We fly survey jobs over crops, forest and mine tips, and we build and mend our own field kit. The next thing I need is a six-rotor drone with a hyperspectral line-scan imager on a stabilised three-axis mount. Sixty a year would equip all our crews. From 100 m up it should scan a strip at least 35 m wide in lines no coarser than 10 cm, from 400 to 1,000 nm. It has to look straight down on any heading while the aircraft leans up to 25 degrees, and also look level. Plan for imagers up to 1.5 kg, and 6 kg in all under the belly. Stay on C-mount lenses (1 inch x 32, flange distance 17.526 mm), because our lab calibrates those.

We already own the packs and chargers: 44.4 V, 25 Ah, 160 x 220 x 76 mm, 5.4 kg. I want 45 minutes in the air with a fifth of the charge left, and 10 km of control range. I'm budgeting 14.5 kg ready to fly. It starts from a 2.5 m mat and lands at 0.5 m/s in stubble 100 mm high, in light rain or 45 °C heat. For the van, the body with its legs on goes in a case 700 x 700 x 550 mm inside, and nothing else may be longer than 800 mm. Crews get two hand tools to put it together.

Aim for 9,000 euros each in parts and labour, optics aside, and 15,000 euros of tooling for the whole job. Our shop is a small metalworking outfit that also does some plastics. Nobody there can lay up carbon fibre, and two fitters build the lot, so don't count on hand fitting.

# The design

## What the brief loads

The heaviest single item, the 5.4 kg pack, is given. I design each arm for 60 N of thrust at its rotor. Six rotors at 58 N lift 348 N. With 6 kg under the belly, gimbal, imager and computer included, the aircraft weighs about 20.2 kg (198 N), so the ratio is 1.8. For a touchdown at 0.5 m/s I first took 4 g; the skids' travel gives more, as the check shows.

## Four layout choices

| Question | Taken | Alternative | Why it loses |
|---|---|---|---|
| What carries the arms | Metal frame in thin plastic skins | Load-bearing polycarbonate skins | Even a 62 mm stub, 1.2 thick, has a bending stiffness of 2.4×10⁸ N mm²; a 26 x 1 aluminium tube has 4.2×10⁸ |
| Packing | Arms that unplug | Arms that fold round the body | Each runs 513 mm past its joint, but the next joint is 289 away, so they would stack |
| Rotor size | 710 mm, on a 1,500 mm circle | 790 mm, filling the mat | Saves a tenth of hover power, but leaves 5 mm at each end for padding in an 800 mm case |
| Imager's place | Under the centre | Ahead of the nose | 1.9 kg hung 250 mm forward moves the pack 90 mm aft, past the edge of a 332 mm hatch mouth |

Bought-in carbon mouldings would be lighter. Their moulds for body, arms and pods would take the tooling money, so the cost aim settles it for aluminium and polycarbonate.

## Arms tuned below the rotors

The rotors hover at 35 to 41 Hz, and the arms must not ring there. From the tube's sleeve to the rotor's axis it is 415 mm. Taken as tube all the way, that gives 3EI/L³ = 18 N/mm and, with about 0.6 kg at the tip, 27 Hz. With the stiffer fork and the frame's give counted, I expect 17 to 28 Hz, to be confirmed by a tap test. The rotors pass that band while running up on the ground. At full thrust the tube sees 60 x 415 / 473 = 53 MPa.

Motor plate, fork, tube, spigot, socket and a pair of ribs pass the load on. Deck and crown ring, 124 mm apart, hold the ribs with about 290 N per arm. Cuff, fairing and pod carry no flight load.

## A coupling that stays shut

At the joint the moment is 60 x 461 = 27.7 N m. Tipping about the 57 mm flange, that needs about 970 N to hold. A threaded collar, drawn to 20 N m with a hook spanner, gives about 2,100 N. A key enters 2 mm before the contacts meet. It stands on opposite sides for the two rotor directions, so arms of the two kinds can't be swapped. An O-ring keeps rain out.

## Rotors and power

Hover takes 27 N per rotor, or 145 W ideal. At 70% propeller efficiency that is 0.9 N m at 36 Hz, and 1.1 N m fully laden; the direct-drive motor is rated 1.2, with 2.2 peak. The laden margin rests on that 70%, so torque and motor heat have to be measured at 45 °C, and a larger motor fitted if they exceed the rating. Neighbouring propellers clear each other by 40 mm.

## Imager and gimbal

A 14 mm slit behind a 35 mm lens sees 40 m from 100 m up, and its 30 micron width covers 86 mm. Two more 35 mm C-mount lenses collimate and refocus the light round a prism-grating-prism. They sit in one 46 mm barrel; with objective and camera the imager is 215 mm long.

Three identical hollow-shaft motors, 0.5 N m rated, drive the axes directly. I take 90°/s reached in 0.1 s, a 1.5 kg imager and 3 mm of unbalance on roll and tilt:

- Tilt: 0.15 N m, with 1.7 kg at a 60 mm radius.
- Roll: 0.17 N m, with 2.1 kg at a 58 mm radius while the imager looks down.
- Pan: 0.35 N m, with 2.5 kg at 70 mm and its centre 15 mm off the axis at 25° of lean.

The tilt axis has the motor's bearings on one side and a 6800 bearing on the other. The pan arm's full section sees about 11 MPa at 4 g. Eight gel dampers of 4 N/mm float the 1.9 kg gimbal at √(32,000/1.94)/2π = 20 Hz, so about half of the rotors' shake gets through.

## Landing in stubble

The imager parks level. Looking down, its lens would be only 54 mm above the ground. Two splayed legs carry tube skids, which act as springs. At 4 g each skid end takes about 165 N and bends 5.5 mm; the leg fittings stand 6.8 above the ground as stops.

The skids are 14 x 2.5 tube, 498 mm long. If one end takes a skid's whole load with 6 kg under the belly, the tube sees 396 x 224 / 223 = 400 MPa, and 7075 yields at about 480. A 14 x 1.2 tube, 436 long, would be just as springy, but would see 540 MPa and stay bent.

The camera's leads leave the harness outlet by angled plugs and turn aside, 118 mm above the ground. Straight down, they would hang to about 100 at touchdown, level with the stubble. Their slack lies in a level bend, which leaves roll and tilt free.

## Pieces and how they are made

| Pieces | Material | Process | What it asks of the shape |
|---|---|---|---|
| Shells, seam strips, hatch | Polycarbonate | Vacuum forming, trimming | Flanks that open toward the seam |
| Deck; crown ring, gimbal plates and rails | 7075; 6061 | Laser, some jig drilling | Flat |
| Ribs, battery tray, computer's back plate | 5052 | Laser, bending | Bend radius equal to thickness |
| Sockets, spigots, collars, forks, leg fittings | 6061 | Turning, some milling | Round, with few set-ups |
| Arms | 6061 tube | One bend | Constant section |
| Arm cuffs | ASA | Injection moulding | One core that slides out at the root |
| Arm fairings | Polycarbonate tube | Sawing, turned ends | Straight |
| Pods, covers, computer case, small brackets | PA12 | Powder printing | No tool, so posts and notches are free |
| Legs, skids | 7075 tube | Sawing, drilling | Straight |
| Skid caps | EPDM | Moulding | Plain cap |

At 360 a year the cuff earns a mould; the pods, with their necks and lugs, don't. Holes are laser-cut or drilled in jigs, which spares the two fitters hand work.

## Bought parts and wiring

Motors, propellers, speed controllers, radios, computer, lenses, camera and slip ring are bought. A distribution board sends up to about 23 A through each coupling and inside the arm to a controller under the motor. The imager's USB and power run through the slip ring and down inside the pan arm. A 25 mm fan, rated 1.6 l/s, blows through the computer's case; at that flow 12 W warms the air by about 7 K.

## Building and mending

1. Bond the seam strips and deck into the lower shell. Rivet in the sockets with their ribs.
2. Fit leg sockets, computer, boards and battery tray. Rivet on the crown ring and bond on the upper shell.
3. Fit the legs. Hang the gimbal with its calibrated imager, and balance it.
4. Build the arms in a jig, and plug them in.

The hatch opens by four latches. The contacts in the arm sockets come out from outside, and the survey is read at a sealed USB socket.

## Check against the brief

| Target | Verdict |
|---|---|
| 35 m strip, 10 cm lines | Met by the optics: 40 m, 8.6 cm; travel during an exposure may add 1.4 cm, and the camera's line rate will limit the flying speed, which is still to be worked out |
| 400–1,000 nm, C-mount | Met by the lenses' rating and mounts, and by the disperser, 380–1,000 nm; the camera's response isn't stated, so its curve is needed before it is ordered |
| Down on any heading, 25° lean, level view | Met: 30° of lean. Within 45° of level, pan is limited to -135 to +125°; tilt stops 3° above level, so the level view needs a level aircraft |
| 1.5 kg imager | Met for torque: at most 0.35 N m of the 0.5 rated. Not shown for load: the pan arm has to be worked out at its holes, for the touchdown below. The imager must have a 46 mm barrel and a tail that turns within 100 mm of the tilt axis |
| 6 kg under the belly | Missed: there is thrust for it, ratio 1.8, but the gimbal's hangers are sized for 3 kg of it at 4 g; the rest needs mounts of its own, placed clear of the gimbal's sweep and in balance with the pack, and worked out for the touchdown below; landing with 6 kg is to be tested |
| 14.5 kg | Missed: the parts add up to about 16.8 kg |
| 45 minutes | Missed: about 34 A in hover gives 35 minutes with a fifth left |
| 10 km | To be tested; the video and data radio is rated for it, but the control receiver has no stated range, and one rated for 10 km must be chosen |
| 2.5 m mat | Met: 2.21 m |
| Case, 800 mm | Met: body 531 x 578 x 493, arm 554, propeller 710 |
| Two tools | Met: hook spanner and hex key |
| 100 mm stubble | To be tested: 126 mm under the harness outlet at touchdown, and about 110 under the camera's leads |
| 0.5 m/s | To be tested: with the rotors still carrying the weight, the skids' travel works out at 5.9 mm, or 6.5 with 6 kg under the belly, and the fittings touch at 6.8. But 5.9 mm means 4 x 5.9 / 5.5 = 4.3 g, and hanging parts feel their own weight besides, 5.3 g in all: the gimbal and its hangers have to be recalculated for that |
| Rain, 45 °C | To be tested: spray on the hatch, heat in the case; the gimbal motors have no seals, so they need splash covers or a sealed type, neither yet in the model |
| 9,000 and 15,000 euros | Not costed; served by formed skins, printed pods and bought drives. Parts, tools and the two fitters' hours for sixty a year have to be added up before tooling is ordered |

The misses in mass and time are one trade-off. Metal instead of carbon costs the mass, and at 14.5 kg the same pack would last about 44 minutes. There is no cheap cure, so I ask the buyer: are 16.8 kg and 35 minutes enough, or may tooling cost more, for carbon? At 14.5 kg, 790 mm rotors would then give 44 / 0.9 = 49 minutes, to be proved in flight, if 5 mm of padding at each end will do. They would hover at about 36 x √(14.5/16.8) x (710/790)² = 27 Hz, too near the dampers' 20, so the longer arms and the gimbal's dampers would both need tuning anew.
The model that follows has neither the mounts for the rest of the 6 kg, nor carbon, nor the larger rotors with their tuning. Next:

1. Place and size the payload mounts; the release waits for them.
2. Get the buyer's answer before any tooling is ordered.

design.py (build123d, millimetres) builds the pieces and their assembly, and ends with product, the parts list, where each made piece names the folder of its shop programs. Its other words: bodies: what moves as one, the first standing still; joins: how the copies of a body hold; joints: a tree, each at 0 in the pose drawn; after: joints that move first; stops: copies that meet at the end of a range; cables: drawn only; order: each copy with the way it comes from, and how far; show: about six seconds of the product at work; carries: the load of its use; yearly: how many are made in a year; spec: the ratings, loads, sizes and flows of such a product; drives: what moves each axis; tools: tool points with their payload; balances: it walks, flies, swims or balances. Part 1 of 3:

FILE: design.py
"""Hexacopter with a push-broom hyperspectral imager on a three-axis gimbal. The nose points to -x."""

import functools
import math

from build123d import *


LOW = (Align.CENTER, Align.CENTER, Align.MIN)
HIGH = (Align.CENTER, Align.CENTER, Align.MAX)
M3_CLEAR, M4_CLEAR, M3_SINK, M4_SINK = 3.4, 4.5, 6.72, 8.96  # ISO 273 holes, ISO 10642 heads


def way(angle, rise=0):
    a, b = math.radians(angle), math.radians(rise)
    return Vector(math.cos(a) * math.cos(b), math.sin(a) * math.cos(b), math.sin(b))


def ring(radius, count, first=0):
    return [tuple(way(first + 360 * k / count) * radius)[:2] for k in range(count)]


def corners(x, y):
    return [(x, y), (-x, y), (-x, -y), (x, -y)]


# Rotors
ROTOR_R = 750
ARMS = [30, 90, 150, 210, 270, 330]  # the first, third and fifth rotor turn anticlockwise
PARKED = [26, 47, 115, 165, 44, 168]

BELLY_Z, SEAM_Z, TOP_Z = 314, 373, 444
RIM_R, BELLY_R, WAIST_R, MOUTH_R = 187, 176, 216, 166
CUFF_X, STUB_X, STUB_R = 270, 278, 31
WALL, GLUE_LINE = 1.2, 0.2
STRIP_L, STRIP_W, STRIP_T, STRIP_GAP = 204, 18, 1.5, 0.1  # a strip laps the seam inside each flank
UPPER = (TOP_Z - SEAM_Z, RIM_R, 22, 0.55)  # height, rim, slope at the rim, fullness
LOWER = (SEAM_Z - BELLY_Z, BELLY_R, 14, 0.7)
PYLON_Y, PYLON_TOP = 246, TOP_Z - SEAM_Z - 1
DIMPLE_R, DIMPLE_FLOOR_R, DIMPLE_DEEP = 11.5, 10.3, 2  # round each pylon's antenna socket
TAIL_PAD_X, TAIL_PAD_R, TAIL_PAD_DRAFT = 180, 26, 5
SMA_Z = PYLON_TOP - DIMPLE_DEEP
SMA_HOLE = 6.5  # SMA bulkhead socket, 1/4-36
HATCH_Z, HATCH_CROWN, HATCH_T = TOP_Z + 1.9, 18, 1.6
HATCH_BALL = (RIM_R**2 + HATCH_CROWN**2) / (2 * HATCH_CROWN)
GASKET_R, GASKET_W, GASKET_T = 182, 4, 4  # soft closed-cell foam, 10 kPa at a quarter's squeeze; drawn free, the hatch squeezes it most at its outer edge
SKIRT_R, SKIRT_RIM, SKIRT_LIP, SKIRT_DROP, SKIRT_T, SKIRT_BEND = MOUTH_R - 1, 179, 135, 14.5, 0.8, 2.4  # it centres the hatch in the mouth, and its wide lip keeps the rim down on the gasket between the latches
HATCH_KEY = Pos(SKIRT_R + SKIRT_T / 2, 0, -4) * Rot(0, 90, 0)  # a screw's head on the skirt enters a notch in the mouth
NOTCH_W, NOTCH_DEEP = 6, 5
CATCHES = [60, 120, 240, 300]
LATCH_R, LATCH_Z, LATCH_SLOPE = 199.5, 61, 52  # where its base lies on the shoulder
LATCH = Pos(LATCH_R, 0, LATCH_Z) * Rot(0, LATCH_SLOPE, 0) * Rot(0, 0, 180) * Pos(8.5, 0, GLUE_LINE)  # x runs up the slope; it is bedded on sealant
LATCH_T, LATCH_PIVOT, LATCH_RIVETS, KEEPER_RIVETS, RIVET_HOLE = 0.8, 4, (-5, -12), (-2.5, 2.5), 2.1
BAIL_D, BAIL_BACK, BAIL_Z, BAIL_L, BAIL_W = 1.4, -5, 4, 20, 10.6  # with the lever up at 95 degrees the bail has 2.5 of slack, and swings 1 clear of the hook
BAIL = Pos(BAIL_BACK, 0, BAIL_Z) * Rot(0, 17, 0)  # it pulls below the lever's pivot, past dead centre
KEEPER_LEAN = math.degrees(math.asin(173 / HATCH_BALL))
KEEPER = Pos(0, 0, HATCH_CROWN - HATCH_BALL) * Rot(0, KEEPER_LEAN, 0) * Pos(0, 0, HATCH_BALL + HATCH_T)
PUCK_X, PUCK_Z, PUCK_D, PUCK_H = -214, 449, 52, 14
PUCK_PORT = Plane((-205, 0, 51), z_dir=way(180, 28))
WHIPS = [(-80, -143), (80, 143)]

SHEET = 1.5
DECK_Z, DECK_R, DECK_T = BELLY_Z + WALL, 170, 2
DECK_TOP = DECK_Z + DECK_T
CROWN_Z, CROWN_R = TOP_Z - WALL - SHEET, 185  # the crown ring takes the ribs' push round the mouth
RIB_T, RIB_Y, RIB_FLANGE, RIB_FOOT, RIB_HEAD, RIB_NOSE = 1.2, 21.5, 15, (122, 167), (MOUTH_R, 183), (244, 12)  # a pair to each arm
FRAME_HOLE, FRAME_HEAD, CROWN_RIVETS = 4.2, 9.5, [(173.5, 15), (173.5, -15)]  # for 4 mm blind rivets, and round their heads in the skins
POST_R, POST_H, HANGER_H = 76, 30, 25
POSTS = ring(POST_R, 4, 45)
GROMMET_X, GROMMET_D, WELL_D = 84, 22, 32  # the well takes the slip ring and drains the bay
TRAY_Z, TRAY_STOP, PAD_T = DECK_TOP + POST_H, 16, 5
BATTERY = (160, 220, 76)
BATTERY_Z = TRAY_Z + SHEET + PAD_T
STRAP_Y, STRAP_W, BUTTON_X, BUTTON_HOLE = 82, 20, -158, 7.2
BOARD, BOARD_X, BOARD_LIFT = (64, 100, 1.6), 122, 20
BOARD_HOLES = corners(27, 45)
BOARD_Z = DECK_TOP + BOARD_LIFT
MOTOR_PLUGS = [(20, 30), (0, 30), (-20, 30), (-20, -30), (0, -30), (20, -30)]  # XT60
BATTERY_PLUG = (0, 0)  # QS8
XT60_PITCH, XT60_PIN, QS8_PITCH, QS8_PIN = 7.2, 4.5, 16, 8
FEED_PLUGS, SENSE_PLUG = [(-27, 18), (-27, 6), (-27, -18)], (-27, -6)  # JST PH to the 5 V, 12 V and 5 V converters; JST XH, which fits none of them
CONTROLLER_AT, CONVERTER_AT, RTK_AT, RADIO_AT, RECEIVER_AT = (-50, 0), (44, 0), (0, 82), (0, -80), (-62, 78)
REGULATORS_AT = [(0, 38), (0, -38)]

# Arm coupling, along z from the socket's mouth
# Socket, spigot and collar are hard anodised on fits and thread too, and run in PTFE grease. A hook spanner draws the collar to 20 N m: 2,100 N, twice what keeps the joint shut at full thrust
JOINT_X, NUT_M, NUT_PITCH = 289, 60, 1.5
FIT_D, MOUTH_FIT_D, FIT_STEP, FIT_PLAY = 45, 47, (-13, -10), 0.1  # the O-ring passes the keyway in the wider bore; the coat leaves 0.04 of play
INSERT_D, INSERT_L, INSERT_FLOAT, LEDGE_D, LEDGE_T = 39.5, 10, 0.25, 37, 1.5  # the plug's insert lies on a ledge, and a set screw's tip in its rim clocks and keeps it
WEB_BORE, WEB_T, INSERT_SINK = 26, 5, 3.5  # the socket's insert is screwed to a web from the mouth, and comes out that way with its tails
INSERT_HOLES = [tuple(way(a) * 16)[:2] for a in (0, 165)]  # it fits one way only
SEAT_D, SOCKET_L, SPIGOT_L, TAIL_D = 2 * (STUB_R - WALL) - 0.2, 94, 34, 2 * RIB_Y
SOCKET_FACE = -SPIGOT_L - 0.5
SOCKET_LEDGE, SPIGOT_LEDGE = SOCKET_FACE - INSERT_L, INSERT_L - SPIGOT_L
SPIGOT_PEG, PEG_R, TAIL_RIVETS = INSERT_L / 2 - SPIGOT_L, 22, (-53, -86)
SOCKET_OUT = [(TAIL_D, -SOCKET_L, 0.5), (TAIL_D, SOCKET_LEDGE), (48, SOCKET_LEDGE + 2), (48, -19), (SEAT_D, -19, 1), (SEAT_D, STUB_X + GLUE_LINE - JOINT_X), (62, STUB_X + GLUE_LINE - JOINT_X), (62, -9.5), (NUT_M, -9.5), (NUT_M, 0, 1.1)]
SOCKET_IN = [(40, -SOCKET_L, 0.5), (40, SOCKET_LEDGE - WEB_T), (WEB_BORE, SOCKET_LEDGE - WEB_T, 0.5), (WEB_BORE, SOCKET_LEDGE, 0.5), (INSERT_D, SOCKET_LEDGE), (INSERT_D, SOCKET_FACE, 0.5),
             (FIT_D, SOCKET_FACE), (FIT_D, FIT_STEP[0]), (MOUTH_FIT_D, FIT_STEP[1]), (MOUTH_FIT_D, 0, 1)]
SOCKET_RELIEF = (57.6, -9.5, -7)
CONTACT_L, CONTACTS = 7, ((5, ring(9, 2, 90)), (1.5, [(10, y) for y in (-4.5, -1.5, 1.5, 4.5)]))  # two for power, four for signals
KEY_D, KEY_Z, KEY_R, KEYWAY_W, KEYWAY_L = 3, -7, 25.75, 3.2, 9  # the key enters 2 before the contacts meet
PELLET_D, PELLET_L, PELLET_HOLE, PELLET_Z = 3, 4, 2.8, -4  # the collar's thread bites into it, and can't shake loose

# The tube is sized to tune the arms: on the frame they bend at 17 to 28 Hz. The rotors pass that band while they run up on the ground, and hover at 35 to 41 Hz
ARM_D, ARM_WALL, ARM_RISE, ARM_BEND, ARM_STRAIGHT, ARM_RUN = 26, 1, 5, 300, 100, 281.5
ARM_SEAT, BOND_L, BOND_GAP, LAND_D, SLEEVE_D, ROOT_SCREW, ROOT_SCREW_R, PIN_HOLE = 5.5, 40, 0.1, 51.8, 31, 28, 23.5, 3.1
FAIRING_D, FAIRING_WALL = 42, 1
FAIRING_BORE = FAIRING_D - 2 * FAIRING_WALL
FAIRING_SEAT = FAIRING_BORE - 2 * BOND_GAP
LEAD_D, LEAD_ANGLE, LEAD_LIP, LEAD_BLEND = 40.8, 20, 0.2, 1  # the fairing's lead-in to ISO 3601-2, wider than the fork's O-ring and rounded at both edges
LEAD_L = (LEAD_D - FAIRING_BORE) / 2 / math.tan(math.radians(LEAD_ANGLE))
CUFF_ROWS, CUFF_SEAT_D, CUFF_SEAT_L, CUFF_NOSE, CUFF_HOLE = ((0, 56), (50, 49.8), (ARM_STRAIGHT, 43.8)), 51, 3, 10, 6
CUFF_ROOM = ((0, 0, CUFF_SEAT_D + 0.3), (20, 0, 50.8), (70, -0.2, 44.3), (ARM_STRAIGHT, 0, 41), (124, 1.1, 37.3), (140, 1.6, 35.9))  # x, rise, diameter: one core draws it
SPIGOT_OUT = [(FIT_D - FIT_PLAY, -SPIGOT_L, 1), (FIT_D - FIT_PLAY, FIT_STEP[0] + 0.5), (MOUTH_FIT_D - FIT_PLAY, FIT_STEP[1] + 0.5), (MOUTH_FIT_D - FIT_PLAY, 0), (57, 0), (57, 2.5), (LAND_D, 2.5), (LAND_D, ARM_SEAT),
              (CUFF_SEAT_D, ARM_SEAT), (CUFF_SEAT_D, ARM_SEAT + CUFF_SEAT_L, 0.3), (SLEEVE_D, ARM_SEAT + CUFF_SEAT_L, 1.5), (SLEEVE_D, ARM_SEAT + BOND_L, 0.5)]
SPIGOT_RECESS, SPIGOT_WEB, SPIGOT_WAY = (INSERT_D, SPIGOT_LEDGE + LEDGE_T, 1.5), 3, 23
SPIGOT_IN = [(INSERT_D, -SPIGOT_L, 0.5), (INSERT_D, SPIGOT_LEDGE), (LEDGE_D, SPIGOT_LEDGE), (LEDGE_D, SPIGOT_RECESS[1]), (INSERT_D, SPIGOT_RECESS[1]), (INSERT_D, SPIGOT_RECESS[2]),
             (LEDGE_D, SPIGOT_RECESS[2]), (LEDGE_D, SPIGOT_WEB), (SPIGOT_WAY, SPIGOT_WEB, 0.5), (SPIGOT_WAY, ARM_SEAT), (ARM_D + 2 * BOND_GAP, ARM_SEAT), (ARM_D + 2 * BOND_GAP, ARM_SEAT + BOND_L, 0.5)]
SEAL_GROOVE = (41.8, -19.4, -16.6)  # O-ring 41 x 2
COLLAR_D, FLUTES, FLUTE_D, FLUTE_DEEP, FLUTE_L = 67, 24, 6, 0.8, 9
HOOK_FLUTES, HOOK_DEEP = 4, 2  # deeper, for the spanner
COLLAR_OUT = [(COLLAR_D, -9, 0.8), (COLLAR_D, 5, 0.8)]
COLLAR_IN = [(NUT_M, -9), (NUT_M, 2.5), (LAND_D + 0.4, 2.5), (LAND_D + 0.4, 5, 0.3)]
ARM_X = JOINT_X + ARM_SEAT
ARM_KNEE = Vector(ARM_STRAIGHT, 0, ARM_BEND) + way(0, ARM_RISE - 90) * ARM_BEND
ARM_END = ARM_KNEE + way(0, ARM_RISE) * ARM_RUN
KNEE = Pos(ARM_KNEE) * Rot(0, 90 - ARM_RISE, 0)  # z runs out along the arm

POD_R, POD_WIDEST, POD_TOP, POD_SPLIT, POD_MOUTH, POD_WALL = 52, 28, 53, 21, 45, 1.5
NECK_BACK, NECK_L, NECK_START_R, NECK_R, COVER_TOP, CHIN_Z = 30, 48, 22.2, 24, POD_SPLIT - 0.2, 13
FORK = Pos(ARM_X - ROTOR_R, 0, 0) * KNEE * Pos(0, 0, ARM_RUN)  # the tube's end
NECK = Plane(FORK * Pos(0, 0, -NECK_BACK) * Rot(0, 0, 90))
PLATE_Z, PLATE_T, PLATE_R, PLATE_HUB, LUG_T, POST_END, POST_D = 32, 4, 44, 26, 3, 2.5, 10
FORK_D, FORK_PIN, FORK_PIN_L, FORK_FLANGE, FORK_WAY = ARM_D - 2 * (ARM_WALL + BOND_GAP), -14, 4, 4, 19  # along z from the tube's end
FORK_OUT = [(FORK_D, -28, 0.5), (FORK_D, 0), (FAIRING_SEAT, 0), (FAIRING_SEAT, FORK_FLANGE), (38, FORK_FLANGE), (38, 30, 0.5)]
FORK_IN = [(FORK_WAY, -28, 0.3), (FORK_WAY, FORK_FLANGE), (22, FORK_FLANGE), (22, 30)]
FORK_GROOVE = (37.6, 1, 3)  # O-ring 37 x 1.5: the fairing's end rides on it, free to grow with the heat but not to rattle
FORK_FLATS = [(-45, PLATE_Z), (-43, PLATE_Z - 11)]  # they lie level in the pod: where each begins, and its height
FORK_HOLES = [(x, y) for x in (-35, -24) for y in (-14.5, 14.5)]
FAIRING_L = ARM_RUN + FORK_FLANGE
VENTS, VENT = [(x, 0) for x in (-15, -5, 5, 15)], (3, 26)  # they also drain the pod
ESC, ESC_X, ESC_EARS = (44, 30, 12), 6, ring(20, 2, 90)
MOTOR_HOLES, POD_HOLES, ESC_HOLES = ring(18, 4, 45), ring(39, 4, 45), [(ESC_X + x, y) for x, y in ESC_EARS]
MOTOR_D, MOTOR_H, MOTOR_SEAT = 87, 27, 34
PROP_HOLES, PROP_BORE, HUB_D, HUB_T = ring(10, 4, 45), 8, 38, 8
PROP_PLATE_OUT = [(30, 0), (30, 3, 0.6)]
PROP_PLATE_IN = [(6, 0), (6, 3, 0.5)]
BLADE = [  # radius, chord, pitch angle, thickness, sweep, rise
    (10, 29, 0, 6.8, 0, 0), (30, 30, 8, 6.6, 0, 0), (55, 40, 23, 6.2, 2, 0), (85, 59, 25, 5.8, 8, -2), (120, 67, 21, 5.2, 10, -1),
    (160, 65, 17, 4.6, 8, 0), (205, 59, 13, 4, 6, 2), (250, 51, 11, 3.3, 4, 4), (295, 42, 9, 2.6, 3, 6), (330, 31, 8, 2, 3, 7),
    (348, 20, 8, 1.6, 5, 7), (355, 8, 8, 1.2, 9, 7)]

# Skids and caps are its springs: they give 1.4 under the weight, and 5.5 in a touchdown at 0.5 m/s (4 g), with the tees 6.8 above the ground unloaded. The thick wall keeps them straight if one end takes it all
SKID_Y, SKID_Z, SKID_D, SKID_WALL, SKID_L, LEG_D, LEG_WALL, SPLAY = 214, 15, 14, 2.5, 498, 20, 1, 13
LEG_SPAN = (DECK_Z - SKID_Z) / math.cos(math.radians(SPLAY))
LEG_Y = SKID_Y - LEG_SPAN * math.sin(math.radians(SPLAY))
LEG_BOLTS, LEG_FOOT, LEG_HEAD, LEG_PIN, TEE_PIN, LEG_WELL = corners(15, 14), 9, 10, 28, 20, 56
FOOT_HOLES = [(LEG_Y + y, x) for x, y in LEG_BOLTS]  # in the ribs' feet: the legs' screws under the side arms, rivets under the others
LEG_L = LEG_SPAN - LEG_FOOT - LEG_HEAD
BOSS_D, TEE_D, TEE_SOLE = 31, 26, 8.2  # the tee is faced level, so far under the skid's axis
LEG_SOCKET_OUT = [(BOSS_D, -42, 1), (BOSS_D, -9), (52, -9, 0.5), (52, 6.5)]
LEG_SOCKET_IN = [(LEG_D + 0.1, -42, 0.5), (LEG_D + 0.1, -LEG_HEAD), (16, -LEG_HEAD), (16, 6.5)]
TEE_OUT = [(TEE_D, -10.5, 4), (TEE_D, 29, 1.5)]
TEE_IN = [(0, -10.5), (0, LEG_FOOT), (LEG_D + 0.1, LEG_FOOT), (LEG_D + 0.1, 29, 0.5)]
CAP_L, CAP_DEEP, CAP_EDGE, CAP_BORE = 36, 30, 5, SKID_D - 0.5

# Gimbal
AXIS_Z, TILT_X, IMAGER_Y = 175, -36, -9  # looking down, the lens clears the ground by 54; the imager lies off the roll axis to balance the tilt motor
ROLL_STOP, TILT_STOPS, STOP_D, STOP_L = 33, (-3, 123), 6, 30  # 3 degrees past what the controller uses
DRIVE_D, DRIVE_H, DRIVE_BORE, DRIVE_PORT = 68, 25, 12, 16
DRIVE_HOLES = ring(20, 4, 45)
RING_T, MOUNT_T, DAMPER_H = 4, 2.5, 15
DAMPERS = ring(56, 8, 22.5)  # of soft gel: the gimbal floats at about 20 Hz, well under the rotors' speed
RING_Z = DECK_Z - HANGER_H - RING_T
FLOAT_Z = RING_Z + RING_T + DAMPER_H  # should the dampers tear, the plate can't pass through the ring
SLIP_D, SLIP_H, SLIP_FLANGE, SLIP_SHAFT, SLIP_STUB, SLIP_SLEEVE = 22, 20, 1.5, 16, 7.9, 9
PAN_W, PAN_DEEP, PAN_WALL, PAN_BEND, PAN_X, PAN_NOSE, PAN_FOOT, PAN_SCARF = 40, 15, 2, 45, 113, 19.5, 24, 15  # box tube 40 x 15 x 2
PAN_Z = FLOAT_Z - DRIVE_H
PAN_RISE, POST_X = PAN_Z - AXIS_Z, PAN_X - PAN_DEEP / 2
ROLL_SEAT = Plane((PAN_X - PAN_DEEP, 0, -PAN_RISE), x_dir=(0, 0, 1), z_dir=(-1, 0, 0)).location
ROLL_PIN, KEY_WAY, COUPLER = (40, 0), 6.5, (8, 30, 17)
OUTLET_H, OUTLET_PLAY, OUTLET_SPIGOT, OUTLET_THROAT, OUTLET_SCREW = COUPLER[2], 0.3, 6.8, 20, 3.6  # two screws through the post's narrow walls hold its spigot
YOKE_X, YOKE_T, YOKE_W, YOKE_TRIM = PAN_X - PAN_DEEP - DRIVE_H, 8, 42, 3  # slots let the yoke slide 3 either way, to trim the balance
EAR_Y, EAR_W, EAR_TOP = ROLL_PIN[0] * math.sin(math.radians(ROLL_STOP)) + STOP_D / 2, 6, 38
CRADLE_Y, CHEEK_T, CHEEK_W, CLAMP_X, CLAMP_T, CLAMP_WING, SLIT_W, PINCH_Y = 36, 3, 22, 40, 10, 20, 3, 31
CHEEK_HOLES = corners(CLAMP_X, 6)
RAIL_T, RAIL_GAP, RAIL_WINDOW, IDLER_D = 4, STOP_L - CHEEK_T + 0.5, (29, 24), 19  # bearing 6800
IDLER_SEAT = IDLER_D + 0.03  # the thin rings slip in, and are held by retaining compound
MOTOR_RAIL_Y, IDLER_RAIL_Y = IMAGER_Y + CRADLE_Y + CHEEK_T + DRIVE_H, IMAGER_Y - CRADLE_Y - CHEEK_T - RAIL_GAP  # their inner faces
RAIL_L = YOKE_X - TILT_X + 3
RAIL_HOLES = [(YOKE_X - YOKE_T / 2 - TILT_X, y) for y in (-15, 15)]
TILT_SPARE = (180 - TILT_STOPS[1] + TILT_STOPS[0]) / 2  # the pin swings under the idler cheek, from one of its ends to the other
TILT_PIN = tuple(way(TILT_STOPS[0] - TILT_SPARE) * (CHEEK_W + STOP_D) / 2 / math.sin(math.radians(TILT_SPARE)))[:2]
AXLE_PILOT, AXLE_TAP = 8, 13
AXLE_OUT = [(AXLE_PILOT - 0.04, -2.5, 0.3), (AXLE_PILOT - 0.04, 0), (12, 0), (12, RAIL_GAP - 0.5), (9.97, RAIL_GAP - 0.5), (9.97, RAIL_GAP + 5, 0.5)]

# The computer's case under the tail, behind the gimbal's sweep
CASE_X, CASE_LOW, CASE_DEEP, CASE_W, CASE_WALL, CASE_VENT = 120, 160, 32, 160, 2, 2
BACK_LOW, BACK_W, BACK_FLANGE = CASE_LOW + CASE_WALL + 0.3, CASE_W - 2 * CASE_WALL - 0.6, (22, 92)
BACK_BOLTS = [(x, side * y) for side in (-1, 1) for x, y in ((131, 16), (139, 38))]
CASE_HOLES = [(u, v) for u in (7, 134) for v in (-72, 72)]
COMPUTER_UP, COMPUTER_HOLES, PORT_UP, PORT_D = 52, corners(31, 45), 133, 22
DATA_M, DATA_AT = 16, Pos(CASE_DEEP / 2, CASE_W / 2, BACK_LOW + COMPUTER_UP - CASE_LOW) * Rot(-90, 0, 0)  # the survey is read out here
FAN_W, FAN_T, FAN_HOLES = 25, 10, corners(10, 10)  # 25 mm axial fan under the heat sink
FAN_PLAY, FAN_LIFT, FAN_RAIL, FAN_LEDGE = 0.3, 3, 1.2, 1  # it slides into a slot over the floor's vents, and the back plate shuts it in
FAN_X, FAN_Z = SHEET + FAN_PLAY, CASE_WALL + FAN_LIFT

# Imager, along z from the tilt axis toward the camera: objective, slit, collimating lens, disperser, focusing lens, sensor
C_MOUNT, C_PITCH, C_FLANGE = 25.4, 0.794, 17.526  # C-mount, 1"-32
NOSE, LENS_D, LENS_L = -121, 39, 40  # all three lenses are of the 1.1 inch format: their 17.6 circle takes the 14 slit by 10 of spectrum
PRISM_W, PRISM_L, PRISM_PLAY, RELIEF_D, RELIEF_AT, STOP_BORE = 20, 22, 0.2, 6, 8.3, 14.6  # the stop gives F/2.4
# Each relay lens is focused by the shim under its flange, chosen on the collimator within 0.01. As drawn, the camera's makes up for the filter's glass, and the slit cell is short by its own
SHIM_D, SHIM_T = 31, 0.17
BARREL_D, CELL_D, CELL_L, CELL_FLOOR, CAMERA_W, CAMERA_L, CAMERA_NOSE, FLANGE_D, FLANGE_T = 46, 40, 14, 2, 44, 32, 2, 60, 4
LENS_Z = NOSE + LENS_L
SLIT_Z, RELAY_Z = LENS_Z + C_FLANGE, LENS_Z + 2 * C_FLANGE
CELL_Z = RELAY_Z + LENS_L + 2.5
CAMERA_Z = CELL_Z + CELL_FLOOR + PRISM_L + 1.5 + LENS_L
BARREL_FRONT, BARREL_BACK, SLIT_CELL_BACK = RELAY_Z - 12, CAMERA_Z + CAMERA_NOSE, RELAY_Z - SHIM_T
# Slit cell and disperser cell each have a flat across the floor of a groove; two set screws side by side clock it, turn it finely to the sensor's rows and lock it
FLAT_X, FLAT_W, LOCK_Y, LOCKS = 18, 4, 5, (BARREL_FRONT + 6, CELL_Z + 8)
BARREL_OUT = [(BARREL_D - 0.04, BARREL_FRONT, 0.5), (BARREL_D - 0.04, BARREL_BACK - FLANGE_T), (FLANGE_D, BARREL_BACK - FLANGE_T), (FLANGE_D, BARREL_BACK, 0.5)]
BARREL_IN = [(CELL_D, BARREL_FRONT, 0.5), (CELL_D, CELL_Z - 1.5), (36, CELL_Z - 1.5), (36, CELL_Z), (CELL_D, CELL_Z), (CELL_D, BARREL_BACK, 0.5)]
SLIT_CELL_OUT = [(31, LENS_Z, 0.5), (31, BARREL_FRONT - 3), (44, BARREL_FRONT - 3, 0.5), (44, BARREL_FRONT), (CELL_D - 0.04, BARREL_FRONT), (CELL_D - 0.04, SLIT_CELL_BACK, 0.5)]
FOIL, SLIT_WINDOW, MOUNT_DEEP, THROAT_D = (20, 8, 0.5), (16, 4), 8, 22
SLIT_CELL_IN = [(C_MOUNT, LENS_Z), (C_MOUNT, LENS_Z + MOUNT_DEEP), (THROAT_D, LENS_Z + MOUNT_DEEP), (THROAT_D, SLIT_Z - 2), (0, SLIT_Z - 2),
                (0, SLIT_Z + FOIL[2]), (THROAT_D, SLIT_Z + FOIL[2]), (THROAT_D, SLIT_CELL_BACK - MOUNT_DEEP), (C_MOUNT, SLIT_CELL_BACK - MOUNT_DEEP), (C_MOUNT, SLIT_CELL_BACK)]
CELL_OUT, CELL_IN = [(CELL_D - 0.04, CELL_Z, 0.5), (CELL_D - 0.04, CELL_Z + CELL_L, 0.5)], [(STOP_BORE, CELL_Z), (STOP_BORE, CELL_Z + CELL_L)]
CAMERA_HOLES, FILTER = corners(18.5, 18.5), (14, 17, 0.5)


# ---------------------------------------------------------------- shared shapes
def chamfered(outside, inside):
    """The closed half section (radius, z) of a turned piece, with its chamfers."""
    loop, points = [*outside, *reversed(inside)], []
    for before, here, after in zip(loop[-1:] + loop, loop, loop[1:] + loop[:1]):
        spot = Vector(here[0] / 2, here[1])
        ends = [spot + (Vector(p[0] / 2, p[1]) - spot).normalized() * here[2] for p in (before, after)] if len(here) > 2 else [spot]
        points += [(p.X, p.Y) for p in ends]
    return points


def turned(outside, inside, groove=None):
    with BuildPart() as part:
        with BuildSketch(Plane.XZ):
            Polygon(*chamfered(outside, inside), align=None)
            if groove:
                with Locations((groove[0] / 2, groove[1])):
                    Rectangle(10, groove[2] - groove[1], align=Align.MIN, mode=Mode.SUBTRACT)
        revolve(axis=Axis.Z)
    return part.part


def folded(base, leaves, thick, radius):
    """A sheet on XY with leaves bent up by 90 degrees: (where the bend begins, its width, the leaf from the bend's end along x)."""
    with BuildPart() as part:
        extrude(base, amount=thick)
        for edge, width, leaf in leaves:
            with BuildSketch(Plane(edge * Plane.XZ.location)) as bend:
                with Locations((0, radius + thick)):
                    Circle(radius + thick)
                    Circle(radius, mode=Mode.SUBTRACT)
                Rectangle(radius + thick, radius + thick, align=Align.MIN, mode=Mode.INTERSECT)
            extrude(bend.sketch, amount=width / 2, both=True)
            extrude(edge * Pos(radius + thick, 0, radius + thick) * Rot(0, -90, 0) * leaf, amount=thick)
    return part.part


def tube(d, wall, length):
    with BuildPart() as part:
        with BuildSketch():
            Circle(d / 2)
            Circle(d / 2 - wall, mode=Mode.SUBTRACT)
        extrude(amount=length)
    return part.part


def cross_screw_hole(d, z):
    """Through a boss along y: countersunk and clear on the -y side, tapped M3 beyond."""
    with BuildPart() as hole:
        with BuildSketch():
            Polygon((0, -d), (M3_SINK / 2, -d), (M3_SINK / 2, 0.5 - d / 2), (M3_CLEAR / 2, 0.5 - d / 2 + (M3_SINK - M3_CLEAR) / 2), (M3_CLEAR / 2, 0), (1.5, 0), (1.5, d), (0, d), align=None)
        revolve(axis=Axis.Y)
    return hole.part.moved(Pos(0, 0, z))


# ---------------------------------------------------------------- body
def handle(angle):
    """The length of a Bezier handle for an arc of that angle and radius 1."""
    return 4 / 3 * math.tan(math.radians(angle) / 4)


def stub_nets(high, rim_r, slope, fullness, wall, lead=28, reach=46, flare=1.4):
    """Control nets of the two flanks and the crest that run smoothly from a sixth of the rim to one round stub."""
    corner = way(30) * (rim_r - wall * math.tan(math.radians(slope) / 2)) + Vector(0, 0, high - wall)
    rim, ratio = handle(60) * math.hypot(corner.X, corner.Y), handle(90) / handle(45)
    shoulder = way(30, -slope) * (rim * math.tan(math.radians(lead)) / ratio)
    waist = [corner, corner + shoulder, way(30) * (WAIST_R - wall - 1) + Vector(0, 0, fullness * (high - wall)), way(30) * (WAIST_R - wall)]
    hollow = [p + way(-60) * reach + (waist[min(i + 1, 3)] - p) * (reach * ratio / rim * (1 - i / 3)) for i, p in enumerate(waist)]
    r, k = STUB_R - wall, handle(45)
    c = r * math.sqrt(0.5)
    cuff = [Vector(CUFF_X, c, c), Vector(CUFF_X, c + k * c, c - k * c), Vector(CUFF_X, r, k * r), Vector(CUFF_X, r, 0)]
    flank = [waist, hollow, [Vector(CUFF_X - 30, p.Y * flare, p.Z * flare) for p in cuff], cuff]
    ridge = [row[0] for row in flank]
    crest = [row[0] + (row[0] - row[1]) * ratio + (ridge[min(j + 1, 3)] - row[0]) * (rim / reach * (1 - j / 3)) for j, row in enumerate(flank)]
    flip = lambda p: Vector(p.X, -p.Y, p.Z)
    return flank, [[a, b, flip(b), flip(a)] for a, b in zip(ridge, crest)], [[flip(p) for p in row] for row in flank]


@functools.cache
def star(half, wall):
    """One half of the body as a solid on its seam, or with wall the room inside it."""
    nets = stub_nets(*half, wall)
    skin = [Face.make_bezier_surface(net).rotate(Axis.Z, a) for a in ARMS for net in nets]
    arch = Face(Wire([*(Edge.make_bezier(*net[3]) for net in nets), Edge.make_line(nets[0][3][3], nets[2][3][3])]))
    ends = [arch.rotate(Axis.Z, a) for a in ARMS]
    flats = [Face(Wire([e for f in skin + ends for e in f.edges() if abs(e.center().Z - z) < 0.001])) for z in (0, half[0] - wall)]
    return Solid(Shell(skin + ends + flats)).fix().fuse(*(Solid.extrude(f, way(a) * (STUB_X - CUFF_X)) for f, a in zip(ends, ARMS)))


def pylon(wall):
    """The flat-topped rise over a side arm that carries an antenna."""
    with BuildPart() as part:
        for z, nose, root in ((22, 21 - wall, 50 - wall), (PYLON_TOP - wall, 17 - wall, 40 - wall)):
            side = way(math.degrees(math.asin((root - nose) / 96)))
            front, back = Vector(0, PYLON_Y) + side * nose, Vector(0, PYLON_Y - 96) + side * root
            with BuildSketch(Plane.XY.offset(z)):
                with BuildLine():
                    Polyline(front, back, (-back.X, back.Y), (-front.X, front.Y))
                    ThreePointArc((-front.X, front.Y), (0, PYLON_Y + nose), front)
                make_face()
        loft()
        fillet([e for e in part.edges().group_by(Axis.Z)[-1] if e.center().Y > 180], 4 - wall)
        with Locations((0, PYLON_Y, PYLON_TOP - wall)):
            Cone(DIMPLE_FLOOR_R + wall / 2, DIMPLE_R + wall / 2, DIMPLE_DEEP, align=HIGH, mode=Mode.SUBTRACT)
    return part.part


def tail_pad(wall, high=48):
    """The low, flat-topped step behind the hatch."""
    with BuildPart() as part:
        with Locations((TAIL_PAD_X, 0, PYLON_TOP - wall)):
            Cone(TAIL_PAD_R - wall + high * math.tan(math.radians(TAIL_PAD_DRAFT)), TAIL_PAD_R - wall, high, align=HIGH)
        fillet(part.edges().sort_by(Axis.Z)[-1], 3 - wall)
    return part.part


@functools.cache
def upper_form(wall):
    return star(UPPER, wall).fuse(tail_pad(wall), *(pylon(wall).rotate(Axis.Z, a) for a in (0, 180)))


def round_the_arms(spots, arms=ARMS):
    return [tuple(Vector(x, y).rotate(Axis.Z, a))[:2] for a in arms for x, y in spots]


def mouth():
    with BuildSketch() as opening:
        Circle(MOUTH_R)
        with Locations((MOUTH_R, 0)):
            SlotOverall(2 * NOTCH_DEEP, NOTCH_W)
    return opening.sketch


def make_upper_shell():
    with BuildPart() as shell:
        add(upper_form(0))
        add(upper_form(WALL), mode=Mode.SUBTRACT)
        extrude(mouth(), amount=TOP_Z, mode=Mode.SUBTRACT)
        with Locations(*[(x, y, UPPER[0]) for x, y in round_the_arms(CROWN_RIVETS)]):
            Hole(FRAME_HEAD / 2, 2 * WALL)
        with Locations((0, PYLON_Y, SMA_Z), (0, -PYLON_Y, SMA_Z)):
            Hole(SMA_HOLE / 2, 4)
        with Locations(*[Rot(0, 0, a) * LATCH * Pos(x, 0, 0) for a in CATCHES for x in LATCH_RIVETS]):
            Hole(RIVET_HOLE / 2, 4)
        with Locations(PUCK_PORT.location):
            Hole(4, 6)
    return shell.part


def foot_rivets():
    return round_the_arms(FOOT_HOLES, [a for a in ARMS if a % 90])


def floor_holes():
    """(x, y, diameter in the deck, diameter in the belly). The belly stands clear of all that is drawn tight on the deck."""
    return [*((x, y, M4_CLEAR, FRAME_HEAD) for x, y in POSTS), *((x, y, FRAME_HOLE, FRAME_HEAD) for x, y in foot_rivets()), *((BOARD_X + x, y, M3_CLEAR, 7) for x, y in BOARD_HOLES),
            *((x, side * LEG_Y + y, M4_CLEAR, 0) for side in (-1, 1) for x, y in LEG_BOLTS), *((0, side * LEG_Y, 0, LEG_WELL) for side in (-1, 1)),
            *((x, y, d, d) for d, spots in ((M3_CLEAR, BACK_BOLTS), (SMA_HOLE, WHIPS), (BUTTON_HOLE, [(BUTTON_X, 0)]), (GROMMET_D, [(GROMMET_X, 0)]), (WELL_D, [(0, 0)])) for x, y in spots)]


def belly_holes():
    return [(x, y, d) for x, y, _, d in floor_holes() if d]


def make_lower_shell():
    """Belly up, as it is formed."""
    with BuildPart() as shell:
        add(star(LOWER, 0))
        add(star(LOWER, WALL), mode=Mode.SUBTRACT)
        with BuildSketch(Plane.XY.offset(LOWER[0])):
            for x, y, d in belly_holes():
                with Locations((x, -y)):
                    Circle(d / 2)
        extrude(amount=-2 * WALL, mode=Mode.SUBTRACT)
    return shell.part


def make_seam_strip():
    """For the flank that faces +x; it lines up the shells' edges, and both are bonded to it."""
    halves = []
    for half in (UPPER, LOWER):
        with BuildPart() as lap:
            with Locations((RIM_R, 0, 0)):
                Box(STUB_X - RIM_R, STRIP_L, STRIP_W, align=(Align.MIN, Align.CENTER, Align.CENTER))
            add(star(half, WALL + STRIP_GAP), mode=Mode.INTERSECT)
            add(star(half, WALL + STRIP_GAP + STRIP_T), mode=Mode.SUBTRACT)
        halves.append(lap.part)
    with BuildPart() as strip:
        add(halves[0])
        add(halves[1], rotation=(180, 0, 0))
    return strip.part


def dome(lift, radius):
    with BuildPart() as part:
        with Locations((0, 0, HATCH_CROWN - HATCH_BALL)):
            with BuildSketch(Plane.XZ):
                with BuildLine():
                    edge = HATCH_CROWN - HATCH_BALL + math.sqrt((HATCH_BALL + lift) ** 2 - radius**2)
                    Polyline((0, HATCH_CROWN + lift), (0, -4), (radius, -4), (radius, edge))
                    RadiusArc((0, HATCH_CROWN + lift), (radius, edge), HATCH_BALL + lift)
                make_face()
        revolve(axis=Axis.Z)
    return part.part


def make_hatch():
    with BuildPart() as hatch:
        add(dome(HATCH_T, RIM_R))
        add(dome(0, RIM_R + 3), mode=Mode.SUBTRACT)
        with Locations(*[Rot(0, 0, a) * KEEPER * Pos(x, 0, 0) for a in CATCHES for x in KEEPER_RIVETS]):
            Hole(RIVET_HOLE / 2, 4)
    return hatch.part


def skirt_line():
    """The middle of the sheet: from the lip, up the wall, and out under the dome."""
    wall, rim = ((r, HATCH_CROWN - HATCH_BALL + math.sqrt((HATCH_BALL - SKIRT_T / 2) ** 2 - r**2)) for r in (SKIRT_R, SKIRT_RIM))
    with BuildLine() as line:
        FilletPolyline((SKIRT_LIP, -SKIRT_DROP), (SKIRT_R, -SKIRT_DROP), wall, rim, radius=SKIRT_BEND)
    return line.wire()


def make_hatch_skirt():
    with BuildPart() as skirt:
        with BuildSketch(Plane.XZ):
            trace(skirt_line(), SKIRT_T)
        revolve(axis=Axis.Z)
        with Locations(*[Rot(0, 0, a) * KEEPER * Pos(x, 0, 0) for a in CATCHES for x in KEEPER_RIVETS]):
            Hole(RIVET_HOLE / 2, 4)
        with Locations(HATCH_KEY):
            Hole(M3_CLEAR / 2, 2)
    return skirt.part


def make_hatch_gasket():
    with BuildPart() as gasket:
        with BuildSketch():
            Circle(GASKET_R + GASKET_W / 2)
            Circle(GASKET_R - GASKET_W / 2, mode=Mode.SUBTRACT)
        extrude(amount=GASKET_T)
    return gasket.part


def make_latch_base():
    with BuildPart() as base:
        with BuildSketch(Plane.XZ):
            with Locations((0, LATCH_PIVOT)):
                Circle(1.9)
            Rectangle(3.8, LATCH_PIVOT, align=(Align.CENTER, Align.MIN))
            Rectangle(15, LATCH_T, align=(Align.MAX, Align.MIN))
        extrude(amount=2.8, both=True)
        with Locations((0, 0, LATCH_T)):
            Box(5, 4, 8, align=LOW, mode=Mode.SUBTRACT)
        with Locations(*[(x, 0, 0) for x in LATCH_RIVETS]):
            Hole(RIVET_HOLE / 2, 2)
        with Locations((0, 0, LATCH_PIVOT)):
            Cylinder(0.8, 8, rotation=(90, 0, 0))
    return base.part


def make_latch_lever():
    with BuildPart() as lever:
        with BuildSketch(Plane.XZ):
            Polygon((2.8, 7), (-16, 7), (-20, 8), (-20, 7.2), (-15, 4.5), (-11, 0), (-8, 0), (-5, 1.2), (2.8, 1.2), align=None)
            chamfer(vertices().group_by(Axis.X)[-1], 1.6)
            with Locations((0, LATCH_PIVOT)):
                Circle(0.85, mode=Mode.SUBTRACT)
            with Locations((BAIL_BACK, BAIL_Z)):
                Circle(BAIL_D / 2 + 0.05, mode=Mode.SUBTRACT)
        extrude(amount=3.7, both=True)
        with Locations((0, 0, 7 - LATCH_T)):
            Box(50, 5.8, 8, align=HIGH, mode=Mode.SUBTRACT)
    return lever.part


def make_latch_bail():
    y = (BAIL_W - BAIL_D) / 2
    with BuildPart() as bail:
        with BuildLine():
            FilletPolyline((-0.8, -y), (BAIL_L, -y), (BAIL_L, y), (-0.8, y), radius=1.6)
        with BuildSketch(Plane((-0.8, -y, 0), z_dir=(1, 0, 0))):
            Circle(BAIL_D / 2)
        sweep()
        with Locations(*[(0, side * (y - 0.8), 0) for side in (-1, 1)]):
            Cylinder(BAIL_D / 2 - 0.05, 1.6, rotation=(90, 0, 0))
    return bail.part


def make_latch_keeper():
    wire = ((Pos(0, 0, HATCH_Z) * KEEPER).inverse() * Pos(0, 0, SEAM_Z) * LATCH * BAIL * Pos(BAIL_L, 0, 0)).position
    back = wire.X + BAIL_D / 2
    with BuildPart() as keeper:
        with BuildSketch(Plane.XZ):
            Polygon((-4, 0), (back + LATCH_T, 0), (back + LATCH_T, wire.Z + 0.9), (back - 0.5, wire.Z + 2.2), (back - 1.1, wire.Z + 1.6), (back, wire.Z + 0.5), (back, wire.Z),
                    (wire.X - 1, wire.Z - 0.3), (wire.X - 3.5, LATCH_T), (-4, LATCH_T), align=None)
            with Locations((wire.X, wire.Z)):
                Circle(BAIL_D / 2 + 0.01, mode=Mode.SUBTRACT)  # the bail nests here, and can't slide down the hook
        extrude(amount=2.8, both=True)
        with Locations(*[(x, 0, 0) for x in KEEPER_RIVETS]):
            Hole(RIVET_HOLE / 2, 2)
    return keeper.part


def make_puck_mast():
    """From the seam's level on the body's axis; its foot is a saddle on the shell."""
    top = PUCK_Z - SEAM_Z
    with BuildPart() as mast:
        for wall, mode in ((0, Mode.ADD), (3, Mode.SUBTRACT)):
            for x, z, r in ((PUCK_X + 18, 30, 14), (PUCK_X + 6, 54, 13), (PUCK_X, top, 15)):
                with BuildSketch(Plane((x, 0, z))):
                    Circle(r - wall)
            loft(mode=mode)
        add(star(UPPER, -GLUE_LINE), mode=Mode.SUBTRACT)
    return mast.part


def make_puck():
    with BuildPart() as puck:
        Cylinder(PUCK_D / 2, PUCK_H, align=LOW)
        chamfer(puck.edges().sort_by(Axis.Z)[0], 4)
        fillet(puck.edges().sort_by(Axis.Z)[-1], 5)
    return puck.part


def make_antenna_socket():
    """SMA bulkhead socket; the panel's inner face is z = 0."""
    with BuildPart() as socket:
        with BuildSketch():
            RegularPolygon(4, 6, major_radius=False)
        extrude(amount=-2)
        Cylinder(3.175, 11, align=LOW)
        Cylinder(2, 8, align=HIGH)
    return socket.part


def panel_nut(d, flats):
    with BuildPart() as nut:
        with BuildSketch():
            RegularPolygon(flats / 2, 6, major_radius=False)
            Circle(d / 2, mode=Mode.SUBTRACT)
        extrude(amount=2)
    return nut.part


def screw_on(d, high, edge):
    with BuildPart() as part:
        Cylinder(d / 2, high, align=LOW)
        fillet(part.edges().sort_by(Axis.Z)[-1], edge)
        Cylinder(3.175, 7.6, align=LOW, mode=Mode.SUBTRACT)
    return part.part


def make_rod_antenna():
    return screw_on(20, 50, 2)


def make_dust_cap():
    return screw_on(9, 9, 1.2)


def make_whip():
    with BuildPart() as whip:
        add(screw_on(10, 22, 1))
        with Locations((0, 0, 20)):
            Cone(4, 3, 88, align=LOW)
        fillet(whip.edges().sort_by(Axis.Z)[-1], 2)
    return whip.part


# ---------------------------------------------------------------- inner frame
def make_deck():
    with BuildPart() as deck:
        with BuildSketch():
            Circle(DECK_R)
            for a, inner, outer, wide in ((0, 102, 124, 56), (60, 98, 150, 72), (120, 116, 150, 72), (180, 84, 146, 72), (240, 98, 150, 72), (300, 98, 150, 72)):
                with Locations(Rot(0, 0, a) * Pos((inner + outer) / 2, 0)):
                    RectangleRounded(outer - inner, wide, 10, mode=Mode.SUBTRACT)
            for x, y, d, _ in floor_holes():
                if d:
                    with Locations((x, y)):
                        Circle(d / 2, mode=Mode.SUBTRACT)
        extrude(amount=DECK_T)
    return deck.part


def make_crown_ring():
    with BuildPart() as crown:
        with BuildSketch():
            Circle(CROWN_R)
            add(mouth(), mode=Mode.SUBTRACT)
            with Locations(*round_the_arms(CROWN_RIVETS)):
                Circle(FRAME_HOLE / 2, mode=Mode.SUBTRACT)
        extrude(amount=SHEET)
    return crown.part


def rib_blank(hand):
    """x from the body's axis, y from the seam (downward for hand -1); foot and head are bent toward the other rib of the pair."""
    bend, (nose, half) = 2 * RIB_T, RIB_NOSE
    foot, head = DECK_TOP - SEAM_Z + bend, CROWN_Z - SEAM_Z - bend
    with BuildSketch() as web:
        Polygon((RIB_FOOT[0], foot), (RIB_FOOT[1], foot), (nose, -half), (nose, half), (RIB_HEAD[1], head), (RIB_HEAD[0], head), (RIB_HEAD[0], -5), (143, -39), (RIB_FOOT[0], -42), align=None)
        with Locations((186, 26), (184, -19)):
            Circle(10, mode=Mode.SUBTRACT)
        with Locations(*[(JOINT_X + z, 0) for z in TAIL_RIVETS]):
            Circle(FRAME_HOLE / 2, mode=Mode.SUBTRACT)
        if hand < 0:
            mirror(about=Plane.XZ, mode=Mode.REPLACE)
    flanges = []
    for (start, end), y, turn, holes in ((RIB_FOOT, foot, -hand, FOOT_HOLES), (RIB_HEAD, head, hand, CROWN_RIVETS)):
        middle = (start + end) / 2
        with BuildSketch() as flange:
            Rectangle(RIB_FLANGE - bend, end - start, align=(Align.MIN, Align.CENTER))
            fillet(flange.vertices().group_by(Axis.X)[-1], 3)
            with Locations(*[(RIB_Y - RIB_T - across, turn * (middle - x)) for x, across in holes if across > 0]):
                Circle(FRAME_HOLE / 2, mode=Mode.SUBTRACT)
        flanges.append((Pos(middle, hand * y) * Rot(0, 0, 90 * turn), end - start, flange.sketch))
    return web.sketch, flanges, RIB_T, RIB_T


def make_rib():
    return folded(*rib_blank(1))


def make_opposite_rib():
    return folded(*rib_blank(-1))


def tray_blank():
    end = BATTERY[1] / 2 - 0.5
    with BuildSketch() as base:
        RectangleRounded(BATTERY[0], 2 * end, 8)
        with Locations(*POSTS):
            Circle(M4_CLEAR / 2, mode=Mode.SUBTRACT)
        RectangleRounded(116, 70, 12, mode=Mode.SUBTRACT)
        with Locations((0, 72), (0, -72)):
            RectangleRounded(76, 44, 10, mode=Mode.SUBTRACT)
    with BuildSketch() as stop:
        Rectangle(TRAY_STOP, 110, align=(Align.MIN, Align.CENTER))
        fillet(stop.vertices().group_by(Axis.X)[-1], 6)
    return base.sketch, [(Rot(0, 0, a) * Pos(end, 0), 110, stop.sketch) for a in (90, 270)], SHEET, SHEET


def make_battery_tray():
    return folded(*tray_blank())


def make_battery_pad():
    with BuildPart() as pad:
        with BuildSketch():
            RectangleRounded(36, BATTERY[1] - 20, 5)
            with Locations(*[(x - 60, y) for x, y in POSTS if x > 0]):
                Circle(5, mode=Mode.SUBTRACT)
        extrude(amount=PAD_T)
    return pad.part


def make_battery():
    with BuildPart() as pack:
        Box(*BATTERY, align=LOW)
        fillet(pack.edges(), 4)
        with Locations((BATTERY[0] / 2, 0, BATTERY[2] - 14)):
            Box(8, 30, 14)  # outlet of the leads
    return pack.part

def make_strap():
    high = BATTERY[2] + PAD_T + SHEET
    with BuildPart() as strap:
        with BuildSketch(Plane.XZ):
            with Locations((0, high / 2)):
                RectangleRounded(BATTERY[0] + 3, high + 3, 1.6)
                Rectangle(BATTERY[0], high, mode=Mode.SUBTRACT)
        extrude(amount=STRAP_W / 2, both=True)
    return strap.part


def standoff(m, flats, length, stud=0):
    with BuildPart() as part:
        with BuildSketch():
            RegularPolygon(flats / 2, 6, major_radius=False)
        extrude(amount=length)
        Cylinder(m / 2, 10 if stud else length, align=LOW, mode=Mode.SUBTRACT)
        if stud:
            with Locations((0, 0, length)):
                Cylinder(m / 2, stud, align=LOW)
    return part.part


def grommet(hole, panel, bead=5):
    lip, bore = hole + 5, hole - 4
    return turned([(hole + bead, -2, 0.8), (hole + bead, 0), (hole, 0), (hole, panel), (lip, panel), (lip, panel + 2, 0.8)], [(bore, -2, 0.5), (bore, panel + 2, 0.5)])


def make_arming_button():
    return turned([(9.5, -12.5), (9.5, 0), (7, 0), (7, 6), (4, 6), (4, 10, 0.5)], [(0, -12.5), (0, 10)])


def make_power_board():
    with BuildPart() as board:
        with BuildSketch():
            Rectangle(*BOARD[:2])
            with Locations(*BOARD_HOLES):
                Circle(1.6, mode=Mode.SUBTRACT)
            with Locations(*MOTOR_PLUGS):
                with GridLocations(XT60_PITCH, 0, 2, 1):
                    Circle(XT60_PIN / 2, mode=Mode.SUBTRACT)
            with Locations(BATTERY_PLUG):
                with GridLocations(0, QS8_PITCH, 1, 2):
                    Circle(QS8_PIN / 2, mode=Mode.SUBTRACT)
        extrude(amount=BOARD[2])
    return board.part


def plug(long, wide, high):
    """A mated pair, keyed by two cut corners."""
    with BuildPart() as part:
        Box(long, wide, high, align=LOW)
        chamfer(part.edges().filter_by(Axis.Z).group_by(Axis.X)[0], wide / 3)
        with Locations((0, wide / 2, high - 5), (0, -wide / 2, high - 5)):
            Box(long / 2, 1, 5, mode=Mode.SUBTRACT)
    return part.part


def module(long, wide, high, fins=0):
    """A cased unit on its mounting tape."""
    with BuildPart() as part:
        with BuildSketch():
            RectangleRounded(long, wide, 2.5)
        extrude(amount=high)
        chamfer(part.edges().group_by(Axis.Z)[-1], 0.8)
        if fins:
            with Locations((0, 0, high)):
                with GridLocations(long / (fins + 1), 0, fins, 1):
                    Box(2, wide, 8, mode=Mode.SUBTRACT)
    return part.part


# ---------------------------------------------------------------- arm
def make_arm_socket():
    with BuildPart() as socket:
        add(turned(SOCKET_OUT, SOCKET_IN, SOCKET_RELIEF))
        with Locations(*[Pos(0, 0, z) * Rot(90, 0, 0) for z in TAIL_RIVETS]):
            Hole(FRAME_HOLE / 2)
        with Locations(*[(x, y, SOCKET_LEDGE) for x, y in INSERT_HOLES]):
            Hole(1.5, WEB_T + 1)
        with BuildSketch():
            with Locations((KEY_R - 3, 0)):
                SlotCenterToCenter(6.4, KEYWAY_W)
        extrude(amount=-KEYWAY_L, mode=Mode.SUBTRACT)
        with Locations(Pos(-NUT_M / 2, 0, PELLET_Z) * Rot(0, -90, 0)):
            Hole(PELLET_HOLE / 2, PELLET_L)
    return socket.part


def make_arm_spigot():
    with BuildPart() as spigot:
        add(turned(SPIGOT_OUT, SPIGOT_IN, SEAL_GROOVE))
        with Locations(Pos(MOUTH_FIT_D / 2, 0, KEY_Z) * Rot(0, 90, 0)):
            Hole(KEY_D / 2 - 0.01, 6)
        with Locations(Pos(PEG_R, 0, SPIGOT_PEG) * Rot(0, 90, 0), *[Rot(0, 0, a) * Pos(SLEEVE_D / 2, 0, ARM_SEAT + ROOT_SCREW) * Rot(0, 90, 0) for a in (0, 180)]):
            Hole(1.5, 5)
    return spigot.part


def make_collar():
    with BuildPart() as collar:
        add(turned(COLLAR_OUT, COLLAR_IN))
        with Locations((0, 0, COLLAR_OUT[0][1])):
            for count, deep in ((FLUTES, FLUTE_DEEP), (HOOK_FLUTES, HOOK_DEEP)):
                with PolarLocations((COLLAR_D + FLUTE_D) / 2 - deep, count):
                    Cylinder(FLUTE_D / 2, FLUTE_L, align=LOW, mode=Mode.SUBTRACT)
    return collar.part


def make_socket_insert():
    with BuildPart() as insert:
        Cylinder(INSERT_D / 2 - INSERT_FLOAT, INSERT_L, align=HIGH)
        for d, spots in CONTACTS:
            with Locations(*spots):
                CounterSinkHole(d / 2 + 0.03, d / 2 + 0.6, CONTACT_L + 0.3, 90)
        with Locations(*INSERT_HOLES):
            Hole(M3_CLEAR / 2)
        with BuildSketch():
            for x, y in INSERT_HOLES:
                SlotCenterPoint((1.2 * x, 1.2 * y), (x, y), 6.2)
        extrude(amount=-INSERT_SINK, mode=Mode.SUBTRACT)
    return insert.part


def make_plug_insert():
    """It floats in its bore, and on the set screw's tip, until the contacts have found each other."""
    with BuildPart() as insert:
        Cylinder(INSERT_D / 2 - INSERT_FLOAT, INSERT_L, align=LOW)
        with Locations(Pos(INSERT_D / 2, 0, INSERT_L / 2) * Rot(0, 90, 0)):
            Hole(1.5 + INSERT_FLOAT, 3.5)
        for d, spots in CONTACTS:
            with Locations(*spots):
                Cylinder(d / 2, CONTACT_L, align=HIGH)
        chamfer(insert.edges().group_by(Axis.Z)[0], 0.4)
    return insert.part


def make_arm():
    with BuildPart() as arm:
        with BuildLine():
            Line((0, 0, 0), (ARM_STRAIGHT, 0, 0))
            TangentArc((ARM_STRAIGHT, 0, 0), ARM_KNEE, tangent=(1, 0, 0))
            Line(ARM_KNEE, ARM_END)
        with BuildSketch(Plane.YZ):
            Circle(ARM_D / 2)
            Circle(ARM_D / 2 - ARM_WALL, mode=Mode.SUBTRACT)
        sweep()
        with Locations(Pos(ROOT_SCREW, 0, 0), KNEE * Pos(0, 0, ARM_RUN + FORK_PIN) * Rot(0, 90, 0)):
            Hole(PIN_HOLE / 2, ARM_D)  # in the plane of the bend: they clock spigot and fork
    return arm.part


def cuff_room():
    with BuildPart() as room:
        for x, z, d in CUFF_ROOM:
            with BuildSketch(Plane(Pos(x, 0, z) * Rot(0, 90, 0))):
                Circle(d / 2)
        loft(ruled=True)
    return room.part


def cuff_moulding():
    """It tapers round the tube's bend, and ends in a plain nose for the fairing."""
    with BuildPart() as cuff:
        for place, d in (*((Pos(x, 0, 0) * Rot(0, 90, 0), d) for x, d in CUFF_ROWS), (KNEE, FAIRING_D)):
            with BuildSketch(Plane(place)):
                Circle(d / 2)
        loft()
        with Locations(KNEE):
            Cylinder(FAIRING_SEAT / 2, CUFF_NOSE, align=LOW)
        chamfer(cuff.edges().sort_by(Axis.X)[-1], 0.4)
        add(cuff_room(), mode=Mode.SUBTRACT)
    return cuff.part


def make_arm_cuff():
    """Along x from the spigot's shoulder, on which it stops clear of the collar. The root screws' heads clock it."""
    with BuildPart() as cuff:
        add(cuff_moulding())
        with Locations((ROOT_SCREW, 0, 0)):
            Hole(CUFF_HOLE / 2)
    return cuff.part


def make_arm_fairing():
    """Both mouths have the lead-in, so that it slides over the fork's O-ring either way round."""
    with BuildPart() as fairing:
        with BuildSketch(Plane.XZ) as wall:
            Polygon((FAIRING_D / 2, 0), (FAIRING_D / 2, FAIRING_L), (LEAD_D / 2, FAIRING_L), (FAIRING_BORE / 2, FAIRING_L - LEAD_L), (FAIRING_BORE / 2, LEAD_L), (LEAD_D / 2, 0), align=None)
            fillet(wall.vertices().group_by(Axis.X)[1], LEAD_LIP)
            fillet(wall.vertices().group_by(Axis.X)[0], LEAD_BLEND)
        revolve(axis=Axis.Z)
    return fairing.part


def make_motor_fork():
    pod = FORK.inverse()
    with BuildPart() as fork:
        add(turned(FORK_OUT, FORK_IN, FORK_GROOVE))
        for (x, z), side in zip(FORK_FLATS, (Align.MIN, Align.MAX)):
            with Locations(pod * Pos(x, 0, z)):
                Box(FAIRING_D, FAIRING_D, FAIRING_D, align=(Align.MIN, Align.CENTER, side), mode=Mode.SUBTRACT)
        with Locations(Pos(0, 0, FORK_PIN) * Rot(0, 90, 0)):
            Hole(KEY_D / 2 - 0.01)
        with Locations(*[pod * Pos(x, y, PLATE_Z) for x, y in FORK_HOLES]):
            Hole(1.5)
    return fork.part


def make_fork_bush():
    """One at each end of the fork's bore keeps the leads off its edges; its head's underside is z = 0."""
    return turned([(FORK_WAY + 2.5, -1.2), (FORK_WAY + 2.5, 0), (FORK_WAY, 0), (FORK_WAY, 4.5, 0.5)], [(FORK_WAY - 4, -1.2, 0.8), (FORK_WAY - 4, 4.5, 0.8)])


def pod_form(wall, open_below=False):
    """Pod and cover as one round body, or with wall the room in it; open below, the room runs straight on down."""
    top, widest = (POD_R - 4 - wall, POD_TOP - wall), (POD_R - wall, POD_WIDEST)
    with BuildPart() as part:
        with BuildSketch(Plane.XZ):
            with BuildLine():
                if open_below:
                    Polyline(top, (0, top[1]), (0, -10), (widest[0], -10), widest)
                else:
                    Polyline(top, (0, top[1]), (0, wall), (30, wall))
                    Spline((30, wall), (46 - wall * 0.7, 7 + wall * 0.7), widest, tangents=((1, 0), (0, 1)))
                TangentArc(widest, top, tangent=(0, 1))
            make_face()
        revolve(axis=Axis.Z)
    return part.part


def neck(grow):
    start = (0, NECK_START_R + grow)
    with BuildPart() as part:
        with BuildSketch(Plane(NECK.origin, x_dir=NECK.z_dir, z_dir=NECK.x_dir)):
            with BuildLine():
                Polyline(start, (0, 0), (NECK_L, 0), (NECK_L, NECK_R + grow))
                TangentArc(start, (NECK_L, NECK_R + grow), tangent=(1, 0))
            make_face()
        revolve(axis=Axis(NECK.origin, NECK.z_dir))
    return part.part


def tube_room(gap):
    with BuildPart() as room:
        with Locations(NECK):
            Cylinder(FAIRING_D / 2 + gap, NECK_BACK + FORK_FLANGE + 0.5, align=LOW)
    return room.part


def make_pod():
    with BuildPart() as pod:
        add(pod_form(0))
        split(bisect_by=Plane.XY.offset(POD_SPLIT), keep=Keep.TOP)
        add(neck(0))
        add(pod_form(POD_WALL, True), mode=Mode.SUBTRACT)
        add(tube_room(0.2), mode=Mode.SUBTRACT)
        with Locations((0, 0, PLATE_Z)):
            Cylinder(POD_MOUTH, POD_TOP, align=LOW, mode=Mode.SUBTRACT)
        with BuildSketch(Plane.XY.offset(PLATE_Z)):  # lugs, screwed between the motor's plate and the cover's posts
            with PolarLocations(math.hypot(*POD_HOLES[0]) + POST_D, 4, 45):
                SlotCenterToCenter(2 * POST_D, POST_D)
            Circle(POD_R - POD_WALL / 2, mode=Mode.INTERSECT)
            with Locations(*POD_HOLES):
                Circle(M3_CLEAR / 2, mode=Mode.SUBTRACT)
        extrude(amount=-LUG_T)
    return pod.part


def cover_posts(d, top):
    with BuildPart() as posts:
        with Locations(*POD_HOLES):
            Cylinder(d / 2, top, align=LOW)
    return posts.part


def saddle():
    """What the cover leaves free for the pod's neck and the arm's tip. Below it, the cover's chin runs out to meet the neck."""
    return neck(0.3) - (pod_form(POD_WALL + 0.3, True) & Box(120, 120, 2 * CHIN_Z)) + neck(-POD_WALL) + tube_room(0.3)
